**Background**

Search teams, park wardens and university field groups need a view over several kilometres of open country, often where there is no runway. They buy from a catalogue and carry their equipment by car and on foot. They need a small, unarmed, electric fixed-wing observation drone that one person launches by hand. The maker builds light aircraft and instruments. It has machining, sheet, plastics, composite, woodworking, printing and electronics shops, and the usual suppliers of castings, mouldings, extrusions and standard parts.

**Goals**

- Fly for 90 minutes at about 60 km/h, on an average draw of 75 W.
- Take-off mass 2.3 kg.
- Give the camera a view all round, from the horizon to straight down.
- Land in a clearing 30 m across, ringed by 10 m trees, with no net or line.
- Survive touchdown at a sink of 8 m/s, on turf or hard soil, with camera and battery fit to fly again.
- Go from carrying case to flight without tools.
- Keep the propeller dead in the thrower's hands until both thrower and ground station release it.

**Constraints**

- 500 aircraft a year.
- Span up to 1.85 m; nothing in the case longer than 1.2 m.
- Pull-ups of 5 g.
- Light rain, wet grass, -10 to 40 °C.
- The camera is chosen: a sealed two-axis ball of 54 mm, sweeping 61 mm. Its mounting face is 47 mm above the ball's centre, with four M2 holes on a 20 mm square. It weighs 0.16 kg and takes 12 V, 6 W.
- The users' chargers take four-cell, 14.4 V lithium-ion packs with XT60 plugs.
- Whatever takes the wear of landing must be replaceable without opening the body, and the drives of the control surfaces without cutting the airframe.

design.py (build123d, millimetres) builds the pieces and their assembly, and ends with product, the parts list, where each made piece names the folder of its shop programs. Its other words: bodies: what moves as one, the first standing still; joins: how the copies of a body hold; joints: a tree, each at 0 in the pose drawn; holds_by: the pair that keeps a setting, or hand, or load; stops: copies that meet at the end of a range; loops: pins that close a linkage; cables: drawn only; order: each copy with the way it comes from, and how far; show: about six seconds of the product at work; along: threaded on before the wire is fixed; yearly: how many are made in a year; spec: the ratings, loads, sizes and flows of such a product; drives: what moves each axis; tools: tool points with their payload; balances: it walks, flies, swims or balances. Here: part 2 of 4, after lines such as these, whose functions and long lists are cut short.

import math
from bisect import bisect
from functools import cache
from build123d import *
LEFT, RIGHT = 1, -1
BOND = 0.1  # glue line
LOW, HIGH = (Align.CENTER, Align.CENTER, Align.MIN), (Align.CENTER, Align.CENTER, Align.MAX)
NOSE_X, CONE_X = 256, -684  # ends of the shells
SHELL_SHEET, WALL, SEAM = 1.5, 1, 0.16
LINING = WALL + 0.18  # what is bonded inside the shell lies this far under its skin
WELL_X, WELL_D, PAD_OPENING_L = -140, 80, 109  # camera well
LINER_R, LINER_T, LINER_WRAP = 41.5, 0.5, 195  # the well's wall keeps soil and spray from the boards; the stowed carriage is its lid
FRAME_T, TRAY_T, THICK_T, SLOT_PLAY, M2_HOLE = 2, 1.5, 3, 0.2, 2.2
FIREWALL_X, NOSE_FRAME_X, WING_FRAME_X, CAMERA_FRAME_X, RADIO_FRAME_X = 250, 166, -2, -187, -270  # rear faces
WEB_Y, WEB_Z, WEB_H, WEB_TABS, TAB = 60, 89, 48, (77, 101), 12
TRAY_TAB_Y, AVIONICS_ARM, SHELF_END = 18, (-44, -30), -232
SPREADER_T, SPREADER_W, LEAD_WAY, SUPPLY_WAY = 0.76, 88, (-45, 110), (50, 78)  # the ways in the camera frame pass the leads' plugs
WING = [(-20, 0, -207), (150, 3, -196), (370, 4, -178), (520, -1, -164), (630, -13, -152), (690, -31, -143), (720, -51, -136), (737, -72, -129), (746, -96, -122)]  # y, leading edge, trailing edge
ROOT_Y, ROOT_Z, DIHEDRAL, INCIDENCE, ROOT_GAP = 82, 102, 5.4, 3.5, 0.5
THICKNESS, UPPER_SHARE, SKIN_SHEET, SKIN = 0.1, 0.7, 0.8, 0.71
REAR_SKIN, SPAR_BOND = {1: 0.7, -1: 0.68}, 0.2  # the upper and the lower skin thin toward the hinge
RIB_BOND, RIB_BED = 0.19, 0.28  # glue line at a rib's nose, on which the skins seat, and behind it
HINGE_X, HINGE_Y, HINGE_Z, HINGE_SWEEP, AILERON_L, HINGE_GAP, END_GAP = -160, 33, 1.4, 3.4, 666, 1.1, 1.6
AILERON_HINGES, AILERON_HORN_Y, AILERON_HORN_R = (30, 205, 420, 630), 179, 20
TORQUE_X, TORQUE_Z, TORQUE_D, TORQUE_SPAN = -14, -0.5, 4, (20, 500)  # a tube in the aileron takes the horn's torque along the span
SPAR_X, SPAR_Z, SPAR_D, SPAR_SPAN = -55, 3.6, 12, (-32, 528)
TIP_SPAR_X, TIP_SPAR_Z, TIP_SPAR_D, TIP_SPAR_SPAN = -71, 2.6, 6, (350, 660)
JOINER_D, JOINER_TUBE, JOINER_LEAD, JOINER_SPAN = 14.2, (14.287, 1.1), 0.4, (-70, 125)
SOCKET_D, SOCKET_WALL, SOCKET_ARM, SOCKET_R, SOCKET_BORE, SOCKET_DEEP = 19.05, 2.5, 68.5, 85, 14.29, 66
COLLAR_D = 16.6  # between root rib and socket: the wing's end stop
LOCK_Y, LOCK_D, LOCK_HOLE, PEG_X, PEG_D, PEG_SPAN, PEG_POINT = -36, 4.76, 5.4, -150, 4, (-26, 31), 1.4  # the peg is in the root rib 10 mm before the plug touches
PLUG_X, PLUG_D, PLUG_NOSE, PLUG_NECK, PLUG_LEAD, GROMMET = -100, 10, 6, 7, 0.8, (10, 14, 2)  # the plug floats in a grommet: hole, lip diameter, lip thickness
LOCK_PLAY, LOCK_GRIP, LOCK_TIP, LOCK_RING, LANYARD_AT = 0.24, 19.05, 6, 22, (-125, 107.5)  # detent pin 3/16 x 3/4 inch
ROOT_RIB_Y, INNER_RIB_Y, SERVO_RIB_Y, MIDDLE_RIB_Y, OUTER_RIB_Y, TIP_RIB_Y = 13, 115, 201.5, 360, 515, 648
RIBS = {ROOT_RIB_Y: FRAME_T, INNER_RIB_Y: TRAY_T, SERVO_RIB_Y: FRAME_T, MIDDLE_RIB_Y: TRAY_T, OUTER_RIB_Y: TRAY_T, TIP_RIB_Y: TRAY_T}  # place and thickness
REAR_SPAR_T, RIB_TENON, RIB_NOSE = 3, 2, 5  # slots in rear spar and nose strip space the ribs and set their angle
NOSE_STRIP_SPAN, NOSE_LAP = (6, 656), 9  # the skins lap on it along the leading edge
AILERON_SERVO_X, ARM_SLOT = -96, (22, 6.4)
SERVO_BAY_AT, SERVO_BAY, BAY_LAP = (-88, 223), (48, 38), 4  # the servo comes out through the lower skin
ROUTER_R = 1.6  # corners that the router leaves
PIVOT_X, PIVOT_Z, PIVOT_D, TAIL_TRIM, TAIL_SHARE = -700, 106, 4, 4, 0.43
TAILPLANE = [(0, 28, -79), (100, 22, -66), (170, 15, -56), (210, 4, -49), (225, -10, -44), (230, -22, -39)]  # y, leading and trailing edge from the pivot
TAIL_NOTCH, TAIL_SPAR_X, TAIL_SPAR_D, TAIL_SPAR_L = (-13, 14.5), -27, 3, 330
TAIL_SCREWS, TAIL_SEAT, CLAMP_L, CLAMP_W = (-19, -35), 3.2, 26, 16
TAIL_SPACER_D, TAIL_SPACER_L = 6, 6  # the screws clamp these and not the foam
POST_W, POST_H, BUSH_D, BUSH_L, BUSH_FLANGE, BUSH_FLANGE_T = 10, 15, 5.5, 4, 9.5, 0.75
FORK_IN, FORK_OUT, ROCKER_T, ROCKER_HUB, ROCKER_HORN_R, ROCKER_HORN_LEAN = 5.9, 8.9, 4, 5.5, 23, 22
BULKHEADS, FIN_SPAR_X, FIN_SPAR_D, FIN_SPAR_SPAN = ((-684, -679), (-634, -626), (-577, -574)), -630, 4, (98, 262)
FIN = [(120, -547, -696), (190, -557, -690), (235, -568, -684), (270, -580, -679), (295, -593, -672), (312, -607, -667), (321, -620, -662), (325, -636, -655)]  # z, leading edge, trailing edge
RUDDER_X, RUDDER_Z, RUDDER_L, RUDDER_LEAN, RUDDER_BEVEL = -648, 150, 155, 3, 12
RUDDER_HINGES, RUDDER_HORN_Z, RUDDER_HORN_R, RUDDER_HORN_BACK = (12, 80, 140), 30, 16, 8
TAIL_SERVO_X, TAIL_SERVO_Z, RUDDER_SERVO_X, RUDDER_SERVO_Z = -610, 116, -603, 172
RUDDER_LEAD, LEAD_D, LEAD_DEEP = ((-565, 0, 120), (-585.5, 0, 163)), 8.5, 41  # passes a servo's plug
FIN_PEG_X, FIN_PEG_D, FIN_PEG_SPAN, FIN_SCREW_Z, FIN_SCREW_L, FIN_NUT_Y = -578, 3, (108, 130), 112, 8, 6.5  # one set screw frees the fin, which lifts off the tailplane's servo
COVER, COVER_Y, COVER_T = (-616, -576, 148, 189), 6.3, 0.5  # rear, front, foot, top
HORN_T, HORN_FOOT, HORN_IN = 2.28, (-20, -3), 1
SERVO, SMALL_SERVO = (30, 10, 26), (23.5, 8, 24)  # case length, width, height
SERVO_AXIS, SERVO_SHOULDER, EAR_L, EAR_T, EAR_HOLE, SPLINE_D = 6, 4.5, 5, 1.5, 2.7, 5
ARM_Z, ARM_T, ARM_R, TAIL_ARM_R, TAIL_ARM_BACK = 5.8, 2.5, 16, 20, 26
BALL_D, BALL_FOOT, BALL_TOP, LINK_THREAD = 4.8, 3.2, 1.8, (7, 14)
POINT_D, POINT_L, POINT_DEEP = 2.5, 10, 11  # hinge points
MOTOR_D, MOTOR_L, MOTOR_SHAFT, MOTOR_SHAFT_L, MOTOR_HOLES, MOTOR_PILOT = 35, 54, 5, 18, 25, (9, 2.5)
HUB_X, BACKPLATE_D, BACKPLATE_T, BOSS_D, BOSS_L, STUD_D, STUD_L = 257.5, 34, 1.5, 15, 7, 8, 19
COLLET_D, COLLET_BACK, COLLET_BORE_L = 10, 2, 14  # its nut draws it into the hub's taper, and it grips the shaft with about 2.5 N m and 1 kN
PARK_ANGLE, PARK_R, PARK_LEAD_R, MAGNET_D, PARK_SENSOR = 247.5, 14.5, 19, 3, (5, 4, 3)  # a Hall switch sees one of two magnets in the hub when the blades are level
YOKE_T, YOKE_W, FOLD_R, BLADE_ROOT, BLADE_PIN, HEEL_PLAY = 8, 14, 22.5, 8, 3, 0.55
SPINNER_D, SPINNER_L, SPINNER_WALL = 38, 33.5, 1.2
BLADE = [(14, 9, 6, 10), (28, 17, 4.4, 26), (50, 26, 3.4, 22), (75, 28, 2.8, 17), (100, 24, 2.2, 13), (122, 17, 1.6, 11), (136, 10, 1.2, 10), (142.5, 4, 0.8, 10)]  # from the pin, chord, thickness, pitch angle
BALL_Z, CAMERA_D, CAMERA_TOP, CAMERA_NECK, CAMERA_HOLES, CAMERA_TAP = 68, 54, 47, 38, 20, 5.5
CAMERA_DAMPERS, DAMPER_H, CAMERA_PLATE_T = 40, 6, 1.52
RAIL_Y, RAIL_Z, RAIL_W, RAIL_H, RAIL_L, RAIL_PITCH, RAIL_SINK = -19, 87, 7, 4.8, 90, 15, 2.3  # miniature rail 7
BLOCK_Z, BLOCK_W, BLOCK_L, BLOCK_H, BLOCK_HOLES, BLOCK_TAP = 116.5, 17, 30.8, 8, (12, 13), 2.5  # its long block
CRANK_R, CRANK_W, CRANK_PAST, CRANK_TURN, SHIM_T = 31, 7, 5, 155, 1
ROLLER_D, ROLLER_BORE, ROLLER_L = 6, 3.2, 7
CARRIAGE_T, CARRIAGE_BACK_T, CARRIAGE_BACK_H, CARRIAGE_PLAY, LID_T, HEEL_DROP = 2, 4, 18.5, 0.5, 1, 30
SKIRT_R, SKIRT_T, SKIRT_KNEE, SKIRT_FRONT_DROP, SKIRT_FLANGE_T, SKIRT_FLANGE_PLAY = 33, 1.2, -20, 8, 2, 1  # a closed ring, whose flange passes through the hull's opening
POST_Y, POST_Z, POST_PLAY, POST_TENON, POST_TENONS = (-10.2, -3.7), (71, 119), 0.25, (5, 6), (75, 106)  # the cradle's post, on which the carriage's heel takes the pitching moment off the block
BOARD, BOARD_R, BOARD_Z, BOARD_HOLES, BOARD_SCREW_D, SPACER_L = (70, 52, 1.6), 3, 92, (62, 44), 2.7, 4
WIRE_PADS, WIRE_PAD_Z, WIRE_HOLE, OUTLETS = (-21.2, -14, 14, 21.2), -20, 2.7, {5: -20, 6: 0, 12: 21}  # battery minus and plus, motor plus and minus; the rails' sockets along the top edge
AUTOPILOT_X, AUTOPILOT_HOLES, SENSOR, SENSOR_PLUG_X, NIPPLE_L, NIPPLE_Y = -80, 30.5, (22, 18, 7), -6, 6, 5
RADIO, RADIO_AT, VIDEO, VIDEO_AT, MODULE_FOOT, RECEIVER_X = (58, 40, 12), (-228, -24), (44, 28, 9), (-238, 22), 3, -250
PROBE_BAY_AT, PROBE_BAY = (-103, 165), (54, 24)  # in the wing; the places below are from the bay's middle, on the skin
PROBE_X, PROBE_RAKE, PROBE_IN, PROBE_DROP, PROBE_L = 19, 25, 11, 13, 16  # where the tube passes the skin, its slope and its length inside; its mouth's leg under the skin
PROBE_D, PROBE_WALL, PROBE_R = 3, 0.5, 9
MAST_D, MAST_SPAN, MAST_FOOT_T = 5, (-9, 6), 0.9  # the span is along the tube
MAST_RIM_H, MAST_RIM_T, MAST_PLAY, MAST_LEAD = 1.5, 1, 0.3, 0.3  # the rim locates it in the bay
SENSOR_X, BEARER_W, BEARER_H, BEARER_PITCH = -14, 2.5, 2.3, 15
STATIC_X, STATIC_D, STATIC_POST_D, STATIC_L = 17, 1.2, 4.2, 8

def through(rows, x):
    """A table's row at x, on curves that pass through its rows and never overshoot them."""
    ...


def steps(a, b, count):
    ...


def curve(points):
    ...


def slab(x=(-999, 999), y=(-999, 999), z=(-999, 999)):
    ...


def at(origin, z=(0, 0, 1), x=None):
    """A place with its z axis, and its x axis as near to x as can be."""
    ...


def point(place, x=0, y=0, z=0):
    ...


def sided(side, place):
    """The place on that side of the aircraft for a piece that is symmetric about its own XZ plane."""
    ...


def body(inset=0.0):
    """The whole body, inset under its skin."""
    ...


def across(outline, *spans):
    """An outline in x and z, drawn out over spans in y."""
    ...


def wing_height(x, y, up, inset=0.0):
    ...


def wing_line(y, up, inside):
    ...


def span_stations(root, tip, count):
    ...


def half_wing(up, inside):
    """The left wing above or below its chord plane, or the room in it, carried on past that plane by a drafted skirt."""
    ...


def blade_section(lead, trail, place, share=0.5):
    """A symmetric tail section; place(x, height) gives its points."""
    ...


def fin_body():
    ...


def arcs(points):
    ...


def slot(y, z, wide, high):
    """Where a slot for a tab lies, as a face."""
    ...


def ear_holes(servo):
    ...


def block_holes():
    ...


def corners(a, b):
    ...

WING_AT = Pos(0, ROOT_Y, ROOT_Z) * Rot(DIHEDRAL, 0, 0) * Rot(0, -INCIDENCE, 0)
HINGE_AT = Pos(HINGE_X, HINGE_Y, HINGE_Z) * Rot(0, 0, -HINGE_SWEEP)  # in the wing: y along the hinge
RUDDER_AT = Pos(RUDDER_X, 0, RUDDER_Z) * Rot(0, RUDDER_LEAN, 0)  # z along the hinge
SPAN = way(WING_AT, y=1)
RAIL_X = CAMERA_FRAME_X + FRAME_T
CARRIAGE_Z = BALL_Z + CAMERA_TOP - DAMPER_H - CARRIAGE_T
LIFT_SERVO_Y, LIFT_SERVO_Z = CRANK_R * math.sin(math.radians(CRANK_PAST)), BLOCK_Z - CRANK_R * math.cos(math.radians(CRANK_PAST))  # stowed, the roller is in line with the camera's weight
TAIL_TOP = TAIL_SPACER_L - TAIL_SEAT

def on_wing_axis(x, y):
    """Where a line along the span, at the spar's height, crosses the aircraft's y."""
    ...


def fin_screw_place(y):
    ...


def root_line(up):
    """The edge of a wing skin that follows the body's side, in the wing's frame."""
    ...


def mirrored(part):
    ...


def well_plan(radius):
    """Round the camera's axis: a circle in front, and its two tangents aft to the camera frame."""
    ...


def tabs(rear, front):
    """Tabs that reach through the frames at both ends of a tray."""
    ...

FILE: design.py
def make_avionics_tray():
    """Its rear end rests on the well's liner."""
    rear, front = AVIONICS_ARM
    end = WELL_X + LINER_R - TAB
    with BuildPart() as tray:
        with BuildSketch():
            with Locations(((end + WING_FRAME_X) / 2, 0)):
                Rectangle(WING_FRAME_X - end, 2 * TRAY_TAB_Y + TAB + 4)
            with Locations((WELL_X, 0)):
                Circle(LINER_R, mode=Mode.SUBTRACT)
            with Locations(((rear + front) / 2, 0)):
                Rectangle(front - rear, 2 * WEB_Y)  # ahead of the wing socket, so that lock pins and their holes lie open to eye and finger
                Rectangle(TAB, 2 * (WEB_Y + TRAY_T))
            with Locations((WING_FRAME_X, TRAY_TAB_Y), (WING_FRAME_X, -TRAY_TAB_Y)):
                Rectangle(2 * FRAME_T, TAB)
            with Locations((AUTOPILOT_X, 0)):
                Circle(12, mode=Mode.SUBTRACT)
                with Locations(*corners(AUTOPILOT_HOLES, AUTOPILOT_HOLES)):
                    Circle(2, mode=Mode.SUBTRACT)
            with Locations((-17, 0)):
                RectangleRounded(20, 36, 6, mode=Mode.SUBTRACT)
        extrude(amount=TRAY_T)
    return tray.part


def make_receiver_shelf():
    """Under the hatch only a spine, which leaves the screws of radio and encoder open from above."""
    rear = RADIO_FRAME_X + FRAME_T
    with BuildPart() as shelf:
        with BuildSketch():
            with Locations(((rear + SHELF_END) / 2, 0)):
                Rectangle(SHELF_END - rear, 2 * TRAY_TAB_Y + TAB + 4)
            with Locations((rear, TRAY_TAB_Y), (rear, -TRAY_TAB_Y)):
                Rectangle(2 * FRAME_T, TAB)
            with Locations(((SHELF_END + RAIL_X) / 2, LIFT_SERVO_Y)):
                Rectangle(RAIL_X - SHELF_END, TAB)
            with Locations((RECEIVER_X, 0)):
                Circle(9, mode=Mode.SUBTRACT)
        extrude(amount=TRAY_T)
    return shelf.part


def module_holes(size):
    """The two at the front, under the hatch; the unit lies on heat paste."""
    return corners(size[0] - 7, size[1] - 7)[2:]


def make_heat_spreader():
    rear = RADIO_FRAME_X + FRAME_T
    with BuildPart() as spreader:
        with BuildSketch():
            with Locations(((rear + CAMERA_FRAME_X) / 2, 0)):
                RectangleRounded(CAMERA_FRAME_X - rear, SPREADER_W, 4)
            add(tabs(rear, CAMERA_FRAME_X))
            for size, place in ((RADIO, RADIO_AT), (VIDEO, VIDEO_AT)):
                with Locations(place), Locations(*module_holes(size)):
                    Circle(1.2, mode=Mode.SUBTRACT)
            with Locations((CAMERA_FRAME_X - 16, 13)):
                RectangleRounded(20, 28, 5, mode=Mode.SUBTRACT)
        extrude(amount=SPREADER_T)
    return spreader.part


def make_power_board():
    with BuildPart() as board:
        with BuildSketch():
            RectangleRounded(BOARD[0], BOARD[1], BOARD_R)
            with Locations(*corners(*BOARD_HOLES)):
                Circle(BOARD_SCREW_D / 2, mode=Mode.SUBTRACT)
            with Locations(*[(x, WIRE_PAD_Z) for x in WIRE_PADS]):
                Circle(WIRE_HOLE / 2, mode=Mode.SUBTRACT)
        extrude(amount=BOARD[2])
    return board.part


# ---------------------------------------------------------------- wings

def socket_ends():
    """The socket's left end, from the apex of its two axes."""
    return SPAN * (SOCKET_ARM + SOCKET_R * math.tan(math.radians(DIHEDRAL)))


def lock_place():
    return at(point(WING_AT, SPAR_X, LOCK_Y, SPAR_Z), (-1, 0, 0), SPAN)


def socket_mouth(side):
    return sided(side, at(socket_ends(), SPAN))


def make_wing_socket():
    end, apex = socket_ends(), on_wing_axis(SPAR_X, 0)
    with BuildPart() as socket:
        with BuildLine(Plane.YZ) as line:
            FilletPolyline((end.Y, end.Z), (0, 0), (-end.Y, end.Z), radius=SOCKET_R)
        with BuildSketch(Plane(end, z_dir=SPAN)):
            Circle(SOCKET_D / 2)
            Circle(SOCKET_D / 2 - SOCKET_WALL, mode=Mode.SUBTRACT)
        sweep(path=line.wire())
        with Locations(socket_mouth(LEFT), socket_mouth(RIGHT)):
            Cylinder(SOCKET_BORE / 2, SOCKET_DEEP, align=HIGH, mode=Mode.SUBTRACT)
        with Locations(*[Pos(-apex) * sided(side, lock_place()) for side in (LEFT, RIGHT)]):
            Cylinder((LOCK_D + LOCK_PLAY) / 2, 2 * SOCKET_D, mode=Mode.SUBTRACT)
    return socket.part


def make_joiner():
    with BuildPart() as joiner:
        Cylinder(JOINER_D / 2, JOINER_SPAN[1] - JOINER_SPAN[0], align=LOW)
        chamfer(joiner.edges().sort_by(Axis.Z)[0], JOINER_LEAD)
        Cylinder(JOINER_TUBE[0] / 2 - JOINER_TUBE[1], JOINER_SPAN[1] - JOINER_SPAN[0], align=LOW, mode=Mode.SUBTRACT)
        with Locations((0, 0, LOCK_Y - JOINER_SPAN[0])):
            Cylinder(LOCK_HOLE / 2, 20, rotation=(0, 90, 0), mode=Mode.SUBTRACT)
    return joiner.part


def collar_span():
    """From the socket's mouth to the root rib."""
    return (on_wing_axis(SPAR_X, 0) + socket_ends() - point(WING_AT, SPAR_X, 0, SPAR_Z)).dot(SPAN), ROOT_RIB_Y - FRAME_T / 2


def make_root_collar():
    start, end = collar_span()
    with BuildPart() as collar:
        Cylinder(COLLAR_D / 2, end - start, align=LOW)
        chamfer(collar.edges().sort_by(Axis.Z)[0], 0.3)
        Cylinder(JOINER_D / 2 + BOND, end - start, align=LOW, mode=Mode.SUBTRACT)
    return collar.part


ARM_SLOT_AT = (AILERON_SERVO_X, SERVO_RIB_Y + FRAME_T / 2 + EAR_T + ARM_Z + ARM_T / 2)


def aileron_cutout():
    with BuildSketch(mode=Mode.PRIVATE) as plan:
        with Locations((HINGE_GAP - 40, AILERON_L / 2)):
            RectangleRounded(80, AILERON_L, ROUTER_R)
    return Pos(0, 0, -HINGE_Z) * HINGE_AT * plan.sketch.face()


def root_cutout(up):
    line = root_line(up)
    return Face(Wire([*arcs(line), *Wire.make_polygon([line[-1], (line[-1].X, -40), (line[0].X, -40), line[0]], close=False).edges()]))


@cache
def wing_skin(up):
    with BuildPart() as skin:
        add(half_wing(up, False))
        add(half_wing(up, True), mode=Mode.SUBTRACT)
        add(slab(z=(up * SEAM / 2, up * 99)), mode=Mode.INTERSECT)
        extrude(root_cutout(up), amount=30, both=True, mode=Mode.SUBTRACT)
        extrude(aileron_cutout(), amount=30, both=True, mode=Mode.SUBTRACT)
        if up < 0:
            with BuildSketch():
                with Locations(SERVO_BAY_AT):
                    RectangleRounded(*SERVO_BAY, BAY_LAP)
            extrude(amount=-30, mode=Mode.SUBTRACT)
    return skin.part


def make_upper_skin_left():
    return wing_skin(1)


def make_lower_skin_left():
    with BuildPart() as skin:
        add(wing_skin(-1))
        with BuildSketch():
            with Locations(PROBE_BAY_AT):
                RectangleRounded(*PROBE_BAY, BAY_LAP)
        extrude(amount=-30, mode=Mode.SUBTRACT)
    return skin.part


def make_upper_skin_right():
    return mirrored(wing_skin(1))


def make_lower_skin_right():
    return mirrored(wing_skin(-1))


def bay_place():
    """On the lower skin, in the middle of the servo's bay: x along the chord, z along the span."""
    x, y = SERVO_BAY_AT
    under = lambda dx, dy: Vector(x + dx, y + dy, wing_height(x + dx, y + dy, -1) - BOND / 2)
    return at(under(0, 0), under(0, 5) - under(0, -5), under(5, 0) - under(-5, 0))


def make_wing_servo_cover():
    with BuildPart() as cover:
        with BuildSketch(Plane.XZ):
            RectangleRounded(SERVO_BAY[0] + 2 * BAY_LAP, SERVO_BAY[1] + 2 * BAY_LAP, 2 * BAY_LAP)
            with Locations(Vector(ARM_SLOT_AT) - Vector(SERVO_BAY_AT)):
                SlotOverall(*ARM_SLOT, mode=Mode.SUBTRACT)
        extrude(amount=COVER_T / 2, both=True)
    return cover.part


def probe_place():
    """On the lower skin, in the middle of the probe's bay: x along the chord, z into the wing."""
    x, y = PROBE_BAY_AT
    under = lambda dx, dy: Vector(x + dx, y + dy, wing_height(x + dx, y + dy, -1))
    forward, outward = under(5, 0) - under(-5, 0), under(0, 5) - under(0, -5)
    return at(under(0, 0), forward.cross(outward), forward)


PROBE_LEG = Pos(PROBE_X, NIPPLE_Y, 0) * Rot(0, PROBE_RAKE - 90, 0)  # in the mast: z along the tube, into the wing
NIPPLE_Z = BEARER_H + SENSOR[2] / 2
STATIC_PORT, STATIC_NIPPLE = Vector(STATIC_X, -NIPPLE_Y, -MAST_FOOT_T), Vector(STATIC_X - STATIC_L, -NIPPLE_Y, NIPPLE_Z)
STATIC_HOLES = [(at(STATIC_PORT), MAST_FOOT_T + NIPPLE_Z + STATIC_D), (at(STATIC_NIPPLE, (1, 0, 0)), STATIC_L + STATIC_D / 2)]  # place and depth


def make_probe_mast():
    """The sensor is taped on two bearers, in line with its hoses. The static port lies flush in the foot."""
    with BuildPart() as mast:
        with BuildSketch():
            RectangleRounded(PROBE_BAY[0] + 2 * BAY_LAP, PROBE_BAY[1] + 2 * BAY_LAP, 2 * BAY_LAP)
        extrude(amount=MAST_FOOT_T, both=True)
        chamfer(mast.edges().group_by(Axis.Z)[0], MAST_LEAD)
        add(Pos(0, 0, -BOND / 2) * probe_place().inverse() * half_wing(-1, False), mode=Mode.SUBTRACT)
        with BuildSketch(Plane.XY.offset(-MAST_FOOT_T)):
            RectangleRounded(*(size - 2 * MAST_PLAY for size in PROBE_BAY), BAY_LAP - MAST_PLAY)
        extrude(amount=MAST_FOOT_T + MAST_RIM_H)
        chamfer(mast.edges().group_by(Axis.Z)[-1], MAST_LEAD)
        with BuildSketch():
            RectangleRounded(*(size - 2 * (MAST_PLAY + MAST_RIM_T) for size in PROBE_BAY), BAY_LAP - MAST_PLAY - MAST_RIM_T)
        extrude(amount=MAST_RIM_H, mode=Mode.SUBTRACT)
        with Locations((SENSOR_X, 0, 0)), GridLocations(BEARER_PITCH, 0, 2, 1):
            Box(BEARER_W, SENSOR[1], BEARER_H, align=LOW)
        with BuildSketch(Plane(PROBE_LEG).offset(MAST_SPAN[0])):
            Circle(MAST_D / 2)
        extrude(amount=MAST_SPAN[1] - MAST_SPAN[0])
        with Locations((STATIC_X, -NIPPLE_Y, 0)):
            Cylinder(STATIC_POST_D / 2, NIPPLE_Z + PROBE_D, align=LOW)
        with Locations(STATIC_HOLES[1][0]):
            Cylinder(PROBE_D / 2, STATIC_L, align=LOW)
        with Locations(PROBE_LEG):
            Cylinder(PROBE_D / 2 + BOND, 40, mode=Mode.SUBTRACT)
        for place, depth in STATIC_HOLES:
            with Locations(place):
                Cylinder(STATIC_D / 2, depth, align=LOW, mode=Mode.SUBTRACT)
    return mast.part


def make_airspeed_probe():
    """It rises from its mouth to its hose, so that water runs out."""
    rake = math.radians(PROBE_RAKE)
    end, knee = Vector(-PROBE_IN * math.cos(rake), 0, PROBE_IN * math.sin(rake)), PROBE_DROP / math.tan(rake)
    with BuildPart() as probe:
        with BuildLine(Plane.XZ) as line:
            FilletPolyline((end.X, end.Z), (knee, -PROBE_DROP), (knee + PROBE_L, -PROBE_DROP), radius=PROBE_R)
        with BuildSketch(Plane(end, z_dir=-end)):
            Circle(PROBE_D / 2)
            Circle(PROBE_D / 2 - PROBE_WALL, mode=Mode.SUBTRACT)
        sweep(path=line.wire())
    return probe.part


def rib_middle(x, y):
    return (wing_height(x, y, 1) + wing_height(x, y, -1)) / 2


JOINER_SEAT, SPAR_SEAT, TIP_SPAR_SEAT = (SPAR_X, SPAR_Z, JOINER_D + BOND), (SPAR_X, SPAR_Z, SPAR_D + BOND), (TIP_SPAR_X, TIP_SPAR_Z, TIP_SPAR_D + BOND)


def rib(y, windows, *holes):
    """A rib from the nose strip to the rear spar; windows and holes lie at (x, length, height) and (x, z, d)."""
    lead, thick = through(WING, y)[0] - RIB_NOSE, RIBS[y]
    end = HINGE_X - 8 if y < HINGE_Y else HINGE_X + (y + thick / 2 - HINGE_Y) * math.tan(math.radians(HINGE_SWEEP)) + HINGE_GAP + REAR_SPAR_T + BOND
    top, bottom = ([Vector(x, wing_height(x, y + thick / 2, up, SKIN + (RIB_BOND if k < 4 else RIB_BED))) for k in range(11) for x in [lead + (end - lead) * (k / 10) ** 1.8]] for up in (1, -1))
    with BuildPart() as part:
        with BuildSketch(Plane.XZ):
            add(Face(Wire([*arcs(top), Edge.make_line(top[-1], bottom[-1]), *arcs(bottom[::-1]), Edge.make_line(bottom[0], top[0])])))
            if y > HINGE_Y:
                with Locations((end, HINGE_Z)):
                    Rectangle(2 * (REAR_SPAR_T - 0.2), RIB_TENON)
            for x, z, d in holes:
                with Locations((x, z)):
                    Circle(d / 2, mode=Mode.SUBTRACT)
            for x, long, high in windows:
                with Locations((x, rib_middle(x, y))):
                    SlotOverall(long, high, mode=Mode.SUBTRACT)
            if y == SERVO_RIB_Y:
                add(slot(AILERON_SERVO_X - SERVO_AXIS + SERVO[0] / 2, SPAR_Z, *SERVO[:2]), mode=Mode.SUBTRACT)
        extrude(amount=thick / 2, both=True)
    return part.part


def make_root_rib():
    return rib(ROOT_RIB_Y, [(-28, 24, 8), (-78, 18, 9), (-127, 26, 6)], JOINER_SEAT, (PEG_X, SPAR_Z, PEG_D + 0.2), (PLUG_X, SPAR_Z, GROMMET[0]))


def make_inner_rib():
    return rib(INNER_RIB_Y, [(-26, 26, 9), (-86, 36, 10), (-124, 28, 7)], JOINER_SEAT)


def make_servo_rib():
    return rib(SERVO_RIB_Y, [(-26, 26, 8), (-125, 24, 6)], SPAR_SEAT, *((AILERON_SERVO_X - x, SPAR_Z, M2_HOLE) for x in ear_holes(SERVO)))


def make_middle_rib():
    return rib(MIDDLE_RIB_Y, [(-26, 26, 8), (-91, 24, 8), (-118, 22, 6)], SPAR_SEAT, TIP_SPAR_SEAT)


def make_outer_rib():
    return rib(OUTER_RIB_Y, [(-29, 24, 7), (-89, 20, 6), (-112, 18, 4)], SPAR_SEAT, TIP_SPAR_SEAT)


def make_tip_rib():
    return rib(TIP_RIB_Y, [(-47, 28, 5), (-94, 28, 4)], TIP_SPAR_SEAT)


def make_rear_spar():
    """Along x from the aileron's root; z from the hinge line."""
    def edge(up):
        return [Vector(s, wing_height(p.X, p.Y, up, REAR_SKIN[up] + SPAR_BOND) - HINGE_Z) for s in steps(0, AILERON_L, 12) for p in [point(HINGE_AT, HINGE_GAP, s)]]
    top, bottom, sweep = edge(1), edge(-1), math.radians(HINGE_SWEEP)
    with BuildPart() as spar:
        with BuildSketch(Plane.XZ):
            Polygon(*bottom, *top[::-1], align=None)
            with Locations(*[(s, 0) for s in AILERON_HINGES]):
                Circle(POINT_D / 2 + 0.05, mode=Mode.SUBTRACT)
            for y, thick in list(RIBS.items())[1:]:
                add(slot((y - HINGE_Y) / math.cos(sweep) + (HINGE_GAP + REAR_SPAR_T / 2) * math.tan(sweep), 0, max(thick + REAR_SPAR_T * math.tan(sweep), RIB_TENON), RIB_TENON), mode=Mode.SUBTRACT)
        extrude(amount=REAR_SPAR_T / 2, both=True)
    return spar.part


@cache
def make_nose_strip_left():
    def section(y):
        top, bottom = ([line.position_at(s, PositionMode.LENGTH) - Vector(RIB_BOND, 0, 0) for s in steps(0, NOSE_LAP, 4)] for line in (curve(wing_line(y, up, True)) for up in (1, -1)))
        back = Vector(bottom[-1].X - 0.2, y, 0)
        return Wire([curve(top), Edge.make_line(top[-1], back), Edge.make_line(back, bottom[-1]), curve(bottom[::-1])])
    with BuildPart() as strip:
        add(Solid.make_loft([section(y) for y in span_stations(*NOSE_STRIP_SPAN, 12)]))
        add([slab((-99, through(WING, y)[0] - RIB_NOSE + BOND), (y - thick / 2 - BOND, y + thick / 2 + BOND)) for y, thick in RIBS.items()], mode=Mode.SUBTRACT)
    return strip.part


def make_nose_strip_right():
    return mirrored(make_nose_strip_left())


def horn_pocket(place, root):
    """The slot for a horn's foot; place is the horn's."""
    return place * slab((HORN_FOOT[0] - BOND, HORN_FOOT[1] + BOND), (-HORN_T / 2 - BOND, HORN_T / 2 + BOND), (-20, root))


AILERON_POCKET = (HINGE_AT * Pos(0, AILERON_HORN_Y, 0), TORQUE_Z)
TORQUE_AT, TORQUE_L = HINGE_AT * at((TORQUE_X, TORQUE_SPAN[0], TORQUE_Z), (0, 1, 0)), TORQUE_SPAN[1] - TORQUE_SPAN[0]
RUDDER_POCKET = (RUDDER_AT * at((0, 0, RUDDER_HORN_Z), (0, 1, 0)), HORN_IN)
AILERON_HOLES = [HINGE_AT * Pos(0, s, 0) * Rot(0, -90, 0) for s in AILERON_HINGES]
RUDDER_HOLES, FIN_HOLES = ([RUDDER_AT * Pos(0, 0, z) * Rot(0, turn, 0) for z in RUDDER_HINGES] for turn in (-90, 90))


def torque_tube():
    """Its ends are plugged."""
    return Solid.make_cylinder(TORQUE_D / 2, TORQUE_L, Plane(TORQUE_AT))


def torque_rest():
    """The mould's pin that carries the tube's outer end"""
    return Solid.make_cylinder(1, 10, Plane(point(TORQUE_AT, z=TORQUE_L - 60) - Vector(0, 0, 11)))

@cache
def aileron_moulding():
    def section(s):
        front = point(HINGE_AT, -HINGE_GAP, s)
        rear = through(WING, front.Y)[1]
        top, bottom = ([Vector(x, front.Y, wing_height(x, front.Y, up)) for x in steps(front.X + 3, rear, 3)] for up in (1, -1))
        return Wire([curve(top), Edge.make_line(top[-1], bottom[-1]), curve(bottom[::-1]), Edge.make_line(bottom[0], top[0])])
    with BuildPart() as aileron:
        add(Solid.make_loft([section(s) for s in steps(-6, AILERON_L + 6, 12)]))
        add(HINGE_AT * slab((-99, -HINGE_GAP), (END_GAP, AILERON_L - END_GAP)), mode=Mode.INTERSECT)
        add([horn_pocket(*AILERON_POCKET), torque_tube(), torque_rest()], mode=Mode.SUBTRACT)
    return aileron.part


def make_aileron_left():
    with BuildPart() as aileron:
        add(aileron_moulding())
        with Locations(*AILERON_HOLES):
            Cylinder(POINT_D / 2, POINT_DEEP, align=LOW, mode=Mode.SUBTRACT)
    return aileron.part


def make_aileron_right():
    return mirrored(make_aileron_left())


def horn(back, reach, root, window, *saddle):
    """The hinge line is the y axis; the foot is bonded into the surface, root from that line."""
    with BuildPart() as part:
        with BuildSketch(Plane.XZ):
            with BuildLine():
                Polyline((-back - 2.4, -reach - 1.8), (HORN_FOOT[0], -5), (HORN_FOOT[0], root), (HORN_FOOT[1], root), (HORN_FOOT[1], -6), (-back + 3, -reach))
                ThreePointArc((-back + 3, -reach), (-back, -reach - 3), (-back - 2.4, -reach - 1.8))
            make_face()
            with Locations((-back, -reach)):
                Circle(1, mode=Mode.SUBTRACT)
            with Locations(window, *saddle):
                Circle(TORQUE_D / 2 + BOND / 2, mode=Mode.SUBTRACT)
        extrude(amount=HORN_T / 2, both=True)
    return part.part


def make_aileron_horn():
    return horn(0, AILERON_HORN_R, TORQUE_Z, (-7.5, -9.5), (TORQUE_X, TORQUE_Z))


def make_rudder_horn():
    return horn(RUDDER_HORN_BACK, RUDDER_HORN_R, HORN_IN, (-10, -9))


# ---------------------------------------------------------------- tail

def make_tail_bracket():
    """Bonded into the end of the tail cone: it carries the tailplane's pivot, its servo and the fin's spar"""
    deck = TAIL_SERVO_Z - EAR_T
    with BuildPart() as bracket:
        add([slab(x) & body(LINING) for x in BULKHEADS])
        add(slab((BULKHEADS[1][0] + 1, BULKHEADS[2][0] + 1), (-7, 7), (deck - 7.5, deck)))
        with BuildSketch(Plane.XZ):
            Polygon((PIVOT_X, PIVOT_Z - 7), (BULKHEADS[1][0] + 2, PIVOT_Z - 9), (BULKHEADS[1][0] + 2, PIVOT_Z + 8), (PIVOT_X, PIVOT_Z + 7), align=None)
            with Locations((-656.5, PIVOT_Z)):
                SlotOverall(38, 10, mode=Mode.SUBTRACT)
        extrude(amount=POST_W / 4, both=True)
        with BuildSketch(Plane.XZ):
            with Locations((PIVOT_X - POST_H / 2, PIVOT_Z)):
                Rectangle(CONE_X + 2 - PIVOT_X + POST_H / 2, POST_H, align=(Align.MIN, Align.CENTER))
            fillet(vertices().group_by(Axis.X)[0], POST_H / 2 - 0.1)
        extrude(amount=POST_W / 2, both=True)
        with Locations((PIVOT_X, 0, PIVOT_Z)):
            Cylinder(BUSH_D / 2, 2 * POST_W, rotation=(90, 0, 0), mode=Mode.SUBTRACT)
        with Locations((FIN_SPAR_X, 8.2, 103), (FIN_SPAR_X, -8.2, 103)):
            Cylinder(3.5, 12, rotation=(0, 90, 0), mode=Mode.SUBTRACT)
        add(slab((TAIL_SERVO_X - SERVO_AXIS - 0.2, TAIL_SERVO_X - SERVO_AXIS + SERVO[0] + 0.2), (-SERVO[1] / 2 - 0.2, SERVO[1] / 2 + 0.2)), mode=Mode.SUBTRACT)
        with Locations(*[(TAIL_SERVO_X - x, 0, deck) for x in ear_holes(SERVO)]):
            Cylinder(0.85, 6.5, align=HIGH, mode=Mode.SUBTRACT)
        with Locations((FIN_SPAR_X, 0, FIN_SPAR_SPAN[0])):
            Cylinder(FIN_SPAR_D / 2 + BOND, 30, align=LOW, mode=Mode.SUBTRACT)
        with Locations(fin_screw_place(0)):
            Cylinder(1.7, 20, align=LOW, mode=Mode.SUBTRACT)
        add(slab((BULKHEADS[1][0] - 1, FIN_SPAR_X + 3.2), (FIN_NUT_Y - 2.7, FIN_NUT_Y), (FIN_SCREW_Z - 2.9, FIN_SCREW_Z + 2.9)), mode=Mode.SUBTRACT)  # the set screw's nut
        with Locations((FIN_PEG_X, 0, FIN_PEG_SPAN[0] - 2)):
            Cylinder(FIN_PEG_D / 2 + BOND, 30, align=LOW, mode=Mode.SUBTRACT)
        with Locations((BULKHEADS[2][0], 0, 97)):
            Cylinder(8, 14, rotation=(0, 90, 0), mode=Mode.SUBTRACT)  # servo lead
    return bracket.part


ROCKER_TIP = (-ROCKER_HORN_R * math.sin(math.radians(ROCKER_HORN_LEAN)), ROCKER_HORN_R * math.cos(math.radians(ROCKER_HORN_LEAN)))
ROCKER_END, FORK_END, ROCKER_R = TAIL_SCREWS[1] - 6, -11.5, 2.5


def rocker_outline(with_horn):
    """The rocker's side, in x and z from the pivot."""
    foot = -TAIL_SEAT - ROCKER_T
    with BuildSketch(mode=Mode.PRIVATE) as side:
        Polygon((ROCKER_END, foot), (ROCKER_HUB, foot), (ROCKER_HUB, ROCKER_HUB), (TAIL_NOTCH[0] + 1, ROCKER_HUB), (TAIL_NOTCH[0] + 1, -TAIL_SEAT), (ROCKER_END, -TAIL_SEAT), align=None)
        fillet(side.vertices().group_by(Axis.X)[-1], ROCKER_HUB - 0.5)
        if with_horn:
            with Locations((ROCKER_TIP[0] / 2, ROCKER_TIP[1] / 2)):
                SlotCenterToCenter(ROCKER_HORN_R, 6.5, rotation=90 + ROCKER_HORN_LEAN)
        inside = [v for v in side.vertices() if (abs(v.Y - ROCKER_HUB) < 0.01 and -8 < v.X < 0 and with_horn) or (abs(v.Y + TAIL_SEAT) < 0.01 and v.X > ROCKER_END + 1) or (with_horn and 0 < v.X < 2 and 4.5 < v.Y < ROCKER_HUB - 0.001)]
        fillet(inside, ROCKER_R)
    return side.sketch.face()


def make_rocker():
    with BuildPart() as rocker:
        with BuildSketch(Plane.XZ):
            add(rocker_outline(False))
        extrude(amount=FORK_OUT, both=True)
        with BuildSketch(Plane.XZ.offset(FORK_IN)):
            add(rocker_outline(True))
        extrude(amount=FORK_OUT - FORK_IN)
        with BuildSketch():
            with Locations((FORK_END + 15, 0)):
                RectangleRounded(30, 2 * FORK_IN, ROCKER_R)
            with Locations(*[(x, 0) for x in TAIL_SCREWS]):
                Circle(1.5)
        extrude(amount=30, both=True, mode=Mode.SUBTRACT)
        with BuildSketch(Plane.XZ):
            Circle(PIVOT_D / 2)
            with Locations(ROCKER_TIP):
                Circle(1)
        extrude(amount=20, both=True, mode=Mode.SUBTRACT)
    return rocker.part


PIN_HEAD, PIN_D, PIN_GRIP, CLIP_GROOVE, PIN_END = (6, 1.5), PIVOT_D - 0.03, 2 * FORK_OUT + 0.1, (3.2, 0.7), 1.5


def make_tail_pin():
    length = PIN_GRIP + CLIP_GROOVE[1] + PIN_END
    with BuildPart() as pin:
        Cylinder(PIN_HEAD[0] / 2, PIN_HEAD[1], align=HIGH)
        Cylinder(PIN_D / 2, length, align=LOW)
        chamfer(pin.edges().group_by(Axis.Z)[-1], 0.4)
        with BuildSketch(Plane.XY.offset(PIN_GRIP)):
            Circle(PIN_D)
            Circle(CLIP_GROOVE[0] / 2, mode=Mode.SUBTRACT)  # DIN 6799 3.2
        extrude(amount=CLIP_GROOVE[1], mode=Mode.SUBTRACT)
    return pin.part


def tail_spar():
    return Solid.make_cylinder(TAIL_SPAR_D / 2, TAIL_SPAR_L, Plane((TAIL_SPAR_X, -TAIL_SPAR_L / 2, 0), z_dir=(0, 1, 0)))


def spar_rests():
    """The mould's pins that carry the spar"""
    return [Solid.make_cylinder(1, 10, Plane((TAIL_SPAR_X, side * TAIL_SPAR_L / 3, -10.5))) for side in (LEFT, RIGHT)]


def make_tailplane():
    half = span_stations(0, TAILPLANE[-1][0], 10)
    with BuildPart() as tailplane:
        add(Solid.make_loft([blade_section(*through(TAILPLANE, abs(y)), lambda x, h: Vector(x, y, h), TAIL_SHARE) for y in [-y for y in half[:0:-1]] + half]))
        with BuildSketch():
            with Locations((TAIL_NOTCH[0] + 30, 0)):
                RectangleRounded(60, 2 * TAIL_NOTCH[1], 3)
            with Locations(*[(x, 0) for x in TAIL_SCREWS]):
                Circle(TAIL_SPACER_D / 2 + BOND)
        extrude(amount=20, both=True, mode=Mode.SUBTRACT)
        add(slab((ROCKER_END - 0.5, 0), (-FORK_OUT - 0.3, FORK_OUT + 0.3), (-20, -TAIL_SEAT)), mode=Mode.SUBTRACT)
        add(slab((TAIL_NOTCH[0] - 1.6, 0), (-FORK_OUT - 0.3, FORK_OUT + 0.3), (-20, -TAIL_SEAT + 1)), mode=Mode.SUBTRACT)
        with BuildSketch(Plane.XY.offset(TAIL_TOP)):
            with Locations((sum(TAIL_SCREWS) / 2, 0)):
                RectangleRounded(CLAMP_L + 0.6, CLAMP_W + 0.6, 4.3)
        extrude(amount=10, mode=Mode.SUBTRACT)
        add(tail_spar(), mode=Mode.SUBTRACT)
        add(spar_rests(), mode=Mode.SUBTRACT)
    return tailplane.part


def make_tail_clamp():
    with BuildPart() as clamp:
        with BuildSketch():
            RectangleRounded(CLAMP_L, CLAMP_W, 4)
            with Locations(*[(x - sum(TAIL_SCREWS) / 2, 0) for x in TAIL_SCREWS]):
                Circle(1.7, mode=Mode.SUBTRACT)
        extrude(amount=TRAY_T)
    return clamp.part


def fin_spar():
    return Solid.make_cylinder(FIN_SPAR_D / 2, FIN_SPAR_SPAN[1] - FIN_SPAR_SPAN[0], Plane((FIN_SPAR_X, 0, FIN_SPAR_SPAN[0])))


def lead_hole():
    """The place and depth of the way for the rudder servo's lead."""
    foot, head = map(Vector, RUDDER_LEAD)
    return at(foot, head - foot) * Pos(0, 0, -3), LEAD_DEEP


def fin_pockets():
    """Open to the right: rudder servo with its ears, arm and lead; the tailplane servo's arm and case"""
    length, width, height = SMALL_SERVO
    rear, front = RUDDER_SERVO_X - SERVO_AXIS, RUDDER_SERVO_X - SERVO_AXIS + length
    floor = (-20, width / 2 - 0.5)
    return [slab((rear - BOND, front + BOND), floor, (RUDDER_SERVO_Z + SERVO_SHOULDER - height - BOND, RUDDER_SERVO_Z + SERVO_SHOULDER + BOND)),
            slab((rear - EAR_L - BOND, front + EAR_L + BOND), floor, (RUDDER_SERVO_Z - EAR_T - BOND, RUDDER_SERVO_Z + BOND)),
            slab((RUDDER_SERVO_X - 11, RUDDER_SERVO_X + 11), floor, (RUDDER_SERVO_Z + 4, RUDDER_SERVO_Z + 11)),
            slab((front - 1, COVER[1] - 2), (-20, 2.4), (COVER[2] + 3, RUDDER_LEAD[1][2] + 4)),
            slab((TAIL_SERVO_X - 14, TAIL_SERVO_X + 14), (-20, 4.2), (FIN[0][0] - 1, TAIL_SERVO_Z + 11)),
            slab((TAIL_SERVO_X - SERVO_AXIS - 0.3, TAIL_SERVO_X - SERVO_AXIS + SERVO[0] + 0.3), (-20, 20), (FIN[0][0] - 1, TAIL_SERVO_Z + SERVO_SHOULDER + 1.2))]


@cache
def fin_moulding():
    with BuildPart() as fin:
        add(fin_body())
        add(RUDDER_AT * slab((-99, HINGE_GAP), z=(0, RUDDER_L)), mode=Mode.SUBTRACT)
        add(fin_pockets(), mode=Mode.SUBTRACT)
        add(slab((COVER[0] - 0.2, COVER[1] + 0.2), (-20, -COVER_Y), (COVER[2] - 0.2, COVER[3] + 0.2)), mode=Mode.SUBTRACT)
        add(fin_spar(), mode=Mode.SUBTRACT)
    return fin.part


def make_fin():
    with BuildPart() as fin:
        add(fin_moulding())
        with Locations(lead_hole()[0]):
            Cylinder(LEAD_D / 2, lead_hole()[1], align=LOW, mode=Mode.SUBTRACT)
            with Locations((0, 0, lead_hole()[1])):
                Cone(LEAD_D / 2, 0, 0.3 * LEAD_D, align=LOW, mode=Mode.SUBTRACT)  # the drill's point
        with Locations((FIN_PEG_X, 0, FIN_PEG_SPAN[1])):
            Cylinder(FIN_PEG_D / 2 + BOND / 2, 20, align=HIGH, mode=Mode.SUBTRACT)
        with Locations(*FIN_HOLES):
            Cylinder(POINT_D / 2, POINT_DEEP, align=LOW, mode=Mode.SUBTRACT)
    return fin.part


def make_servo_cover():
    rear, front, foot, top = COVER
    with BuildPart() as cover:
        with BuildSketch(Plane.XZ):
            with Locations(((rear + front) / 2, (foot + top) / 2)):
                RectangleRounded(front - rear, top - foot, 1.5)
            with Locations((RUDDER_SERVO_X, RUDDER_SERVO_Z + ARM_Z + ARM_T / 2)):
                RectangleRounded(20, 7, 1.5, mode=Mode.SUBTRACT)
        extrude(amount=COVER_T)
    return cover.part


@cache
def rudder_moulding():
    back = 10 * math.tan(math.radians(RUDDER_BEVEL))
    with BuildPart() as rudder:
        with BuildSketch(Plane(RUDDER_AT).offset(1)):
            Polygon((-HINGE_GAP, -1.5), (-HINGE_GAP, 1.5), (-HINGE_GAP - back, 11.5), (-99, 11.5), (-99, -11.5), (-HINGE_GAP - back, -11.5), align=None)
        extrude(amount=RUDDER_L - 2)
        add(fin_body(), mode=Mode.INTERSECT)
        add(horn_pocket(*RUDDER_POCKET), mode=Mode.SUBTRACT)
    return rudder.part


def make_rudder():
    with BuildPart() as rudder:
        add(rudder_moulding())
        with Locations(*RUDDER_HOLES):
            Cylinder(POINT_D / 2, POINT_DEEP, align=LOW, mode=Mode.SUBTRACT)
    return rudder.part


# ---------------------------------------------------------------- propeller

SPINNER_THREAD = 7.5
DRIVE_PIN_X, DRIVE_PIN_D, DRIVE_PIN_L = 5.9, 1.5, 6


def taper(z):
    """The diameter of the collet's cone, and of the hub's seat for it."""
    return STUD_D + (COLLET_D - STUD_D) * (BOSS_L - z) / (BOSS_L + COLLET_BACK)


def make_hub():
    with BuildPart() as hub:
        Cylinder(BACKPLATE_D / 2, BACKPLATE_T, align=LOW)
        Cylinder(BOSS_D / 2, BOSS_L, align=LOW)
        Cone(taper(0) / 2, taper(BOSS_L) / 2, BOSS_L, align=LOW, mode=Mode.SUBTRACT)
        Cylinder(STUD_D / 2 + 0.05, BOSS_L, align=LOW, mode=Mode.SUBTRACT)
        with PolarLocations(PARK_R, 2, PARK_ANGLE):
            Cylinder(MAGNET_D / 2 + 0.05, BACKPLATE_T, align=LOW, mode=Mode.SUBTRACT)
        with Locations((DRIVE_PIN_X, 0, BOSS_L)):
            Cylinder(DRIVE_PIN_D / 2 + 0.025, DRIVE_PIN_L, mode=Mode.SUBTRACT)
    return hub.part


YOKE_END, FORK_FLOOR, FORK_W = FOLD_R + 4, FOLD_R - BLADE_ROOT / 2 - HEEL_PLAY, BLADE_ROOT + 0.2


def yoke_outline():
    with BuildSketch(mode=Mode.PRIVATE) as plan:
        RectangleRounded(2 * YOKE_END, YOKE_W, 1)
        with Locations((FORK_FLOOR + 10, 0), (-FORK_FLOOR - 10, 0)):
            RectangleRounded(20, FORK_W, ROUTER_R + 0.1, mode=Mode.SUBTRACT)  # 8 mm blade roots
    return plan.sketch.face()


def make_yoke():
    with BuildPart() as yoke:
        extrude(yoke_outline(), amount=YOKE_T)
        Cylinder(STUD_D / 2 + 0.05, YOKE_T, align=LOW, mode=Mode.SUBTRACT)
        with Locations((DRIVE_PIN_X, 0, 0)):
            Cylinder(DRIVE_PIN_D / 2 + 0.05, YOKE_T, align=LOW, mode=Mode.SUBTRACT)
        with Locations((FOLD_R, 0, YOKE_T / 2), (-FOLD_R, 0, YOKE_T / 2)):
            Cylinder(BLADE_PIN / 2 + 0.05, YOKE_W, rotation=(90, 0, 0), mode=Mode.SUBTRACT)
    return yoke.part


def make_spinner():
    """Its foot is piloted on the hub's backplate."""
    r, seat, pilot = SPINNER_D / 2, BOSS_L + STUD_L, BACKPLATE_D / 2 + BOND
    with BuildPart() as spinner:
        with BuildSketch(Plane.XZ):
            with BuildLine():
                ThreePointArc((r, 0), (r * 0.76, SPINNER_L / 2), (5.5, SPINNER_L - 2))
                ThreePointArc((5.5, SPINNER_L - 2), (4.4, SPINNER_L - 0.8), (3, SPINNER_L))
                Polyline((3, SPINNER_L), (3, seat + 2), (1.7, seat + 2), (1.7, seat), (8.2, seat))
                ThreePointArc((8.2, seat), (r * 0.76 - SPINNER_WALL, SPINNER_L / 2 - 0.5), (pilot, 2 * BACKPLATE_T))
                Polyline((pilot, 2 * BACKPLATE_T), (pilot, 0), (r, 0))
            make_face()
        revolve(axis=Axis.Z)
        add(slab(y=(-YOKE_W / 2 - 0.3, YOKE_W / 2 + 0.3), z=(-1, BOSS_L + YOKE_T + 0.5)), mode=Mode.SUBTRACT)
    return spinner.part


def make_blade():
    """Bought: the pin lies along y, the blade along x, forward is z."""
    r = BLADE_ROOT / 2
    with BuildPart() as blade:
        for x, chord, thick, pitch in BLADE:
            with BuildSketch(Plane.YZ.offset(x)):
                Ellipse(chord / 2, thick / 2, rotation=pitch)
        loft()
        with BuildSketch(Plane.XZ):
            Circle(r - 1.2)
            Polygon((0, -r + 1.2), (BLADE[0][0] + 1, -2), (BLADE[0][0] + 1, 2), (0, r - 1.2), align=None)
        extrude(amount=r, both=True)
        with BuildSketch(Plane.XZ):
            Circle(r)
            Rectangle(r, r, align=(Align.MAX, Align.MIN))  # the heel, which stops on the yoke
            Polygon((0, -r), (BLADE[0][0] + 2, -2.2), (BLADE[0][0] + 2, 2.2), (0, r), align=None)
        extrude(amount=r - 1.6, both=True)
        Cylinder(BLADE_PIN / 2 + 0.05, 2 * BLADE_ROOT, rotation=(90, 0, 0), mode=Mode.SUBTRACT)
    return blade.part


# ---------------------------------------------------------------- camera lift

CARRIAGE_BACK = RAIL_X + BLOCK_H - WELL_X


def make_carriage():
    """Round the camera's axis. The deck is the well's lid; the skirt is the gusset between deck and heel, and a flange that deepens toward the heel keeps it round."""
    middle, front, rim = BLOCK_Z - CARRIAGE_Z, CARRIAGE_BACK + CARRIAGE_BACK_T, LINER_R - CARRIAGE_PLAY
    screws = [(RAIL_Y + y, middle + z) for y, z in block_holes()]
    flange = SKIRT_FLANGE_T - HEEL_DROP
    with BuildPart() as carriage:
        Cylinder(WELL_D / 2 - SKIRT_FLANGE_PLAY, HEEL_DROP, align=HIGH)
        add(across([(-rim, -HEEL_DROP), (rim, -HEEL_DROP), (rim, SKIRT_FLANGE_T - SKIRT_FRONT_DROP), (SKIRT_KNEE, flange), (-rim, flange + SKIRT_KNEE + rim)], (-rim, rim)), mode=Mode.INTERSECT)
        with Locations((0, 0, CARRIAGE_T)):
            Cylinder(SKIRT_R + SKIRT_T, HEEL_DROP + CARRIAGE_T, align=HIGH)
        Cylinder(SKIRT_R, HEEL_DROP, align=HIGH, mode=Mode.SUBTRACT)
        add(across([(SKIRT_KNEE, -HEEL_DROP), (rim, -SKIRT_FRONT_DROP), (rim, -HEEL_DROP)], (-rim, rim)), mode=Mode.SUBTRACT)
        extrude(well_plan(rim), amount=LID_T, dir=(0, 0, 1))
        add([slab((CARRIAGE_BACK, front), (RAIL_Y - BLOCK_W / 2, rim), (0, CARRIAGE_BACK_H)), slab((CARRIAGE_BACK, front), POST_Y, (-HEEL_DROP, 0))])
        add(slab((-99, CARRIAGE_BACK)), mode=Mode.SUBTRACT)
        with BuildSketch():
            Circle(CAMERA_NECK / 2 + 1.5)
            with Locations(*corners(CAMERA_DAMPERS, CAMERA_DAMPERS)):
                Circle(2)
        extrude(amount=CARRIAGE_T, mode=Mode.SUBTRACT)
        with BuildSketch(Plane.YZ.offset(CARRIAGE_BACK)):
            with Locations(((LIFT_SERVO_Y + CRANK_R) / 2, middle)):
                SlotCenterToCenter(LIFT_SERVO_Y + CRANK_R + 0.6, ROLLER_D + 0.25)
            with Locations(*screws):
                Circle(1.2)
        extrude(amount=CARRIAGE_BACK_T, mode=Mode.SUBTRACT)
        with BuildSketch(Plane.YZ.offset(front)):
            with Locations(*screws):
                Circle(2.1)  # the lower heads lie in the deck
        extrude(amount=9, mode=Mode.SUBTRACT)
    return carriage.part


def on_crank(angle, radius):
    """In y and z, at an angle from the crank's top dead centre."""
    return LIFT_SERVO_Y + radius * math.sin(math.radians(angle)), LIFT_SERVO_Z + radius * math.cos(math.radians(angle))


def make_lift_cradle():
    """On the camera frame's front. Its ledge reaches between crank and carriage, and the roller runs up its ramp into a seat."""
    face, seat = BLOCK_H - POST_PLAY, CRANK_R - ROLLER_D / 2 - 0.02
    crank = ARM_Z + ARM_T - SHIM_T - FRAME_T + POST_PLAY
    with BuildPart() as cradle:
        add(slab((0, face), POST_Y, POST_Z))
        chamfer(cradle.edges().filter_by(Axis.Y).group_by(Axis.X)[-1], 1)
        with BuildSketch(Plane.YZ.offset(crank)):
            Polygon((POST_Y[1], LIFT_SERVO_Z + 10), on_crank(10, seat - 5), on_crank(10, seat - 1), on_crank(0, seat), on_crank(-CRANK_PAST, seat), on_crank(-CRANK_PAST, CRANK_R), (POST_Y[1], BLOCK_Z), align=None)
            with Locations(on_crank(-CRANK_PAST, CRANK_R)):
                Circle(ROLLER_D / 2 + 0.02, mode=Mode.SUBTRACT)
        extrude(amount=face - crank)
        with BuildSketch(Plane.YZ):
            with Locations(*[(sum(POST_Y) / 2, z) for z in POST_TENONS]):
                Rectangle(*POST_TENON)
        extrude(amount=BOND - FRAME_T)
        add(slab((0, 2.2), POST_Y, (LIFT_SERVO_Z - 3, LIFT_SERVO_Z + 3)), mode=Mode.SUBTRACT)  # a nut of the servo
    return cradle.part


def make_camera_plate():
    """Rests on four dampers over the carriage; the camera hangs from it."""
    with BuildPart() as plate:
        with BuildSketch():
            RectangleRounded(CAMERA_DAMPERS + 9, CAMERA_DAMPERS + 9, 4.5)
            with PolarLocations(33, 4):
                Circle(16, mode=Mode.SUBTRACT)
            Circle(8, mode=Mode.SUBTRACT)  # the camera's plug
            with Locations(*corners(CAMERA_DAMPERS, CAMERA_DAMPERS)):
                Circle(2, mode=Mode.SUBTRACT)
            with Locations(*corners(CAMERA_HOLES, CAMERA_HOLES)):
                Circle(M2_HOLE / 2, mode=Mode.SUBTRACT)
        extrude(amount=CAMERA_PLATE_T)
    return plate.part


def sleeve(outer, inner, length):
    with BuildPart() as part:
        Cylinder(outer / 2, length, align=LOW)
        Cylinder(inner / 2, length, align=LOW, mode=Mode.SUBTRACT)
    return part.part


def make_crank_roller():
    """Clamped to the crank by its screw; it does not turn, but slides dry in the nylon slot"""
    return sleeve(ROLLER_D, ROLLER_BORE, ROLLER_L)


# ---------------------------------------------------------------- bought parts

def screw(d, length, head_d, head_h, drive="hex"):
    """The head bears on z = 0."""
    with BuildPart() as part:
        Cylinder(head_d / 2, head_h, align=LOW)
        fillet(part.edges().group_by(Axis.Z)[-1], head_h * (0.1 if head_h >= d else 0.7))
        Cylinder(d / 2, length, align=HIGH)
        with BuildSketch(Plane.XY.offset(head_h)):
            if drive == "hex":
                RegularPolygon(d * 0.38, 6, major_radius=False)
            else:
                Rectangle(d, 0.4)
                Rectangle(0.4, d)
        extrude(amount=-head_h * 0.55, mode=Mode.SUBTRACT)
    return part.part


def nut(d, flats, high):
    with BuildPart() as part:
        with BuildSketch():
            RegularPolygon(flats / 2, 6, major_radius=False)
            Circle(d / 2, mode=Mode.SUBTRACT)
        extrude(amount=high)
    return part.part


def lock_nut(d, flats, hexagon, high):
    with BuildPart() as part:
        add(nut(d, flats, hexagon))
        add(stack((flats - 0.8, hexagon, high), bore=d))  # nylon ring
    return part.part


def stack(*lengths, bore=0):
    """A turned shape from (diameter, from, to) along z."""
    with BuildPart() as part:
        for d, start, end in lengths:
            with Locations((0, 0, start)):
                Cylinder(d / 2, end - start, align=LOW)
        if bore:
            Cylinder(bore / 2, 2000, mode=Mode.SUBTRACT)
    return part.part


def make_set_screw():
    with BuildPart() as part:
        Cylinder(1.5, FIN_SCREW_L, align=HIGH)
        with BuildSketch():
            RegularPolygon(0.75, 6, major_radius=False)
        extrude(amount=-1.5, mode=Mode.SUBTRACT)
    return part.part


def make_e_clip():
    with BuildPart() as clip:
        with BuildSketch():
            Circle(3.5)
            Circle(CLIP_GROOVE[0] / 2, mode=Mode.SUBTRACT)
            Rectangle(5, 2.7, align=(Align.MIN, Align.CENTER), mode=Mode.SUBTRACT)
        extrude(amount=0.6)
    return clip.part


def servo_case(servo):
    """The ears' top is z = 0; the output stands on the z axis."""
    length, width, height = servo
    with BuildPart() as case:
        with Locations((SERVO_AXIS - length / 2, 0, SERVO_SHOULDER)):
            Box(length, width, height, align=HIGH)
        fillet(case.edges().filter_by(Axis.Z), 0.8)
        with BuildSketch():
            with Locations((SERVO_AXIS - length / 2, 0)):
                RectangleRounded(length + 2 * EAR_L, width, 1)
            with Locations(*[(x, 0) for x in ear_holes(servo)]):
                Circle(1.15, mode=Mode.SUBTRACT)
        extrude(amount=-EAR_T)
        Cylinder(width / 2 - 0.4, SERVO_SHOULDER + 1, align=LOW)
        Cylinder(SPLINE_D / 2 + 0.04, SERVO_SHOULDER + 1, align=LOW, mode=Mode.SUBTRACT)
        with Locations((0, 0, 1)):
            Cylinder(SPLINE_D / 2 + 0.64, 1.1, align=LOW, mode=Mode.SUBTRACT)
    return case.part


def make_servo_output():
    with BuildPart() as output:
        add(stack((SPLINE_D, 0.05, ARM_Z + ARM_T - 0.8), (SPLINE_D + 1.2, 1.05, 2.05)))  # 25-tooth spline
        with Locations((0, 0, ARM_Z + ARM_T - 0.8)):
            Cylinder(1, 4.5, align=HIGH, mode=Mode.SUBTRACT)
    return output.part


def servo_arm(reach, wide=5, tap=2):
    with BuildPart() as arm:
        with BuildSketch(Plane.XY.offset(ARM_Z)):
            Circle(3.6)
            with Locations((reach / 2, 0)):
                SlotCenterToCenter(reach, wide)
            with Locations((reach, 0)):
                Circle(tap / 2, mode=Mode.SUBTRACT)
            Circle(1.1, mode=Mode.SUBTRACT)
        extrude(amount=ARM_T)
        Cylinder(SPLINE_D / 2, ARM_Z + ARM_T - 0.8, align=LOW, mode=Mode.SUBTRACT)
    return arm.part


def make_link_ball():
    with BuildPart() as ball:
        Sphere(BALL_D / 2)
        add(slab(z=(-BALL_TOP, BALL_TOP)), mode=Mode.INTERSECT)
        add(stack((3, -BALL_FOOT, -1.5), (4.2, -BALL_FOOT, -BALL_FOOT + 0.5)))
        Cylinder(1.02, 10, mode=Mode.SUBTRACT)
    return ball.part


def make_link_socket():
    with BuildPart() as socket:
        Cylinder(3.6, 2.2)
        with Locations((4.5, 0, 0)):
            Box(4, 3.6, 2.2)
        with Locations(Pos(5.5, 0, 0) * Rot(0, 90, 0)):
            Cylinder(2, LINK_THREAD[1] - 5.5, align=LOW)
        Sphere(BALL_D / 2 + 0.04, mode=Mode.SUBTRACT)
        with Locations(Pos(LINK_THREAD[0] - 1, 0, 0) * Rot(0, 90, 0)):
            Cylinder(1, 10, align=LOW, mode=Mode.SUBTRACT)
    return socket.part


def make_hinge_fork():
    """A hinge point's fixed half: the pin lies along y, the shank along x."""
    with BuildPart() as fork:
        Cylinder(1, 3, rotation=(90, 0, 0))
        with Locations((1, 0, 0)):
            Box(2, 2.2, 1.1)
        with Locations(Pos(HINGE_GAP + 0.3, 0, 0) * Rot(0, 90, 0)):
            Cylinder(POINT_D / 2, POINT_L - HINGE_GAP - 0.3, align=LOW)
        Box(2.2, 1.1, 3, mode=Mode.SUBTRACT)
        Cylinder(0.4, 3, rotation=(90, 0, 0))
    return fork.part


def make_hinge_tongue():
    with BuildPart() as tongue:
        Cylinder(1, 1, rotation=(90, 0, 0))
        with Locations((-1.1, 0, 0)):
            Box(2, 1, 1.1)
        with Locations(Pos(-HINGE_GAP - 0.6, 0, 0) * Rot(0, -90, 0)):
            Cylinder(POINT_D / 2, POINT_L - HINGE_GAP - 0.6, align=LOW)
        Cylinder(0.43, 3, rotation=(90, 0, 0), mode=Mode.SUBTRACT)
    return tongue.part


def make_motor_stator():
    """The mounting face is z = 0; the shaft points along z."""
    with BuildPart() as stator:
        add(stack((MOTOR_D, -9, 0), (12, -14, -9), (28, -46, -14), bore=MOTOR_SHAFT + 0.06))
        chamfer(stator.edges().group_by(Axis.Z)[-1].sort_by(SortBy.LENGTH)[-1], 1.5)
        add(stack((MOTOR_PILOT[0], 0, MOTOR_PILOT[1]), bore=MOTOR_SHAFT + 0.06))
        with PolarLocations(MOTOR_HOLES / 2, 4):
            Cylinder(1.5, 6, align=HIGH, mode=Mode.SUBTRACT)
        with PolarLocations(11.5, 4, 45):
            Cylinder(3, 9, align=HIGH, mode=Mode.SUBTRACT)
        with Locations((0, 0, -30)), PolarLocations(12, 12):
            Box(6, 1.2, 32, mode=Mode.SUBTRACT)  # between the coils
    return stator.part


def make_motor_rotor():
    with BuildPart() as rotor:
        add(stack((MOTOR_D, -MOTOR_L, -10)))
        add(stack((28.8, -MOTOR_L + 4, -10)), mode=Mode.SUBTRACT)
        add(stack((MOTOR_SHAFT, -MOTOR_L + 1, MOTOR_SHAFT_L), (9, -MOTOR_L + 1, -46.05), (7.5, MOTOR_PILOT[1] + 0.05, MOTOR_PILOT[1] + 1)))
        with Locations((0, 0, -MOTOR_L)), PolarLocations(10, 5):
            Cylinder(3.5, 4, align=LOW, mode=Mode.SUBTRACT)
    return rotor.part


def make_collet():
    """For a 5 mm shaft, with an M8 stud. Its jaws are drawn shut."""
    with BuildPart() as collet:
        Cylinder(STUD_D / 2, BOSS_L + STUD_L, align=LOW)
        chamfer(collet.edges().group_by(Axis.Z)[-1], 0.7)
        with Locations((0, 0, -COLLET_BACK)):
            Cone(COLLET_D / 2, STUD_D / 2, BOSS_L + COLLET_BACK, align=LOW)
            Cylinder(MOTOR_SHAFT / 2 - 0.02, COLLET_BORE_L, align=LOW, mode=Mode.SUBTRACT)
            for turn in (0, 90):
                Box(2 * COLLET_D, 0.6, COLLET_BORE_L - 1, rotation=(0, 0, turn), align=LOW, mode=Mode.SUBTRACT)
        with Locations((0, 0, BOSS_L + STUD_L)):
            Cylinder(1.5, SPINNER_THREAD, align=HIGH, mode=Mode.SUBTRACT)
    return collet.part
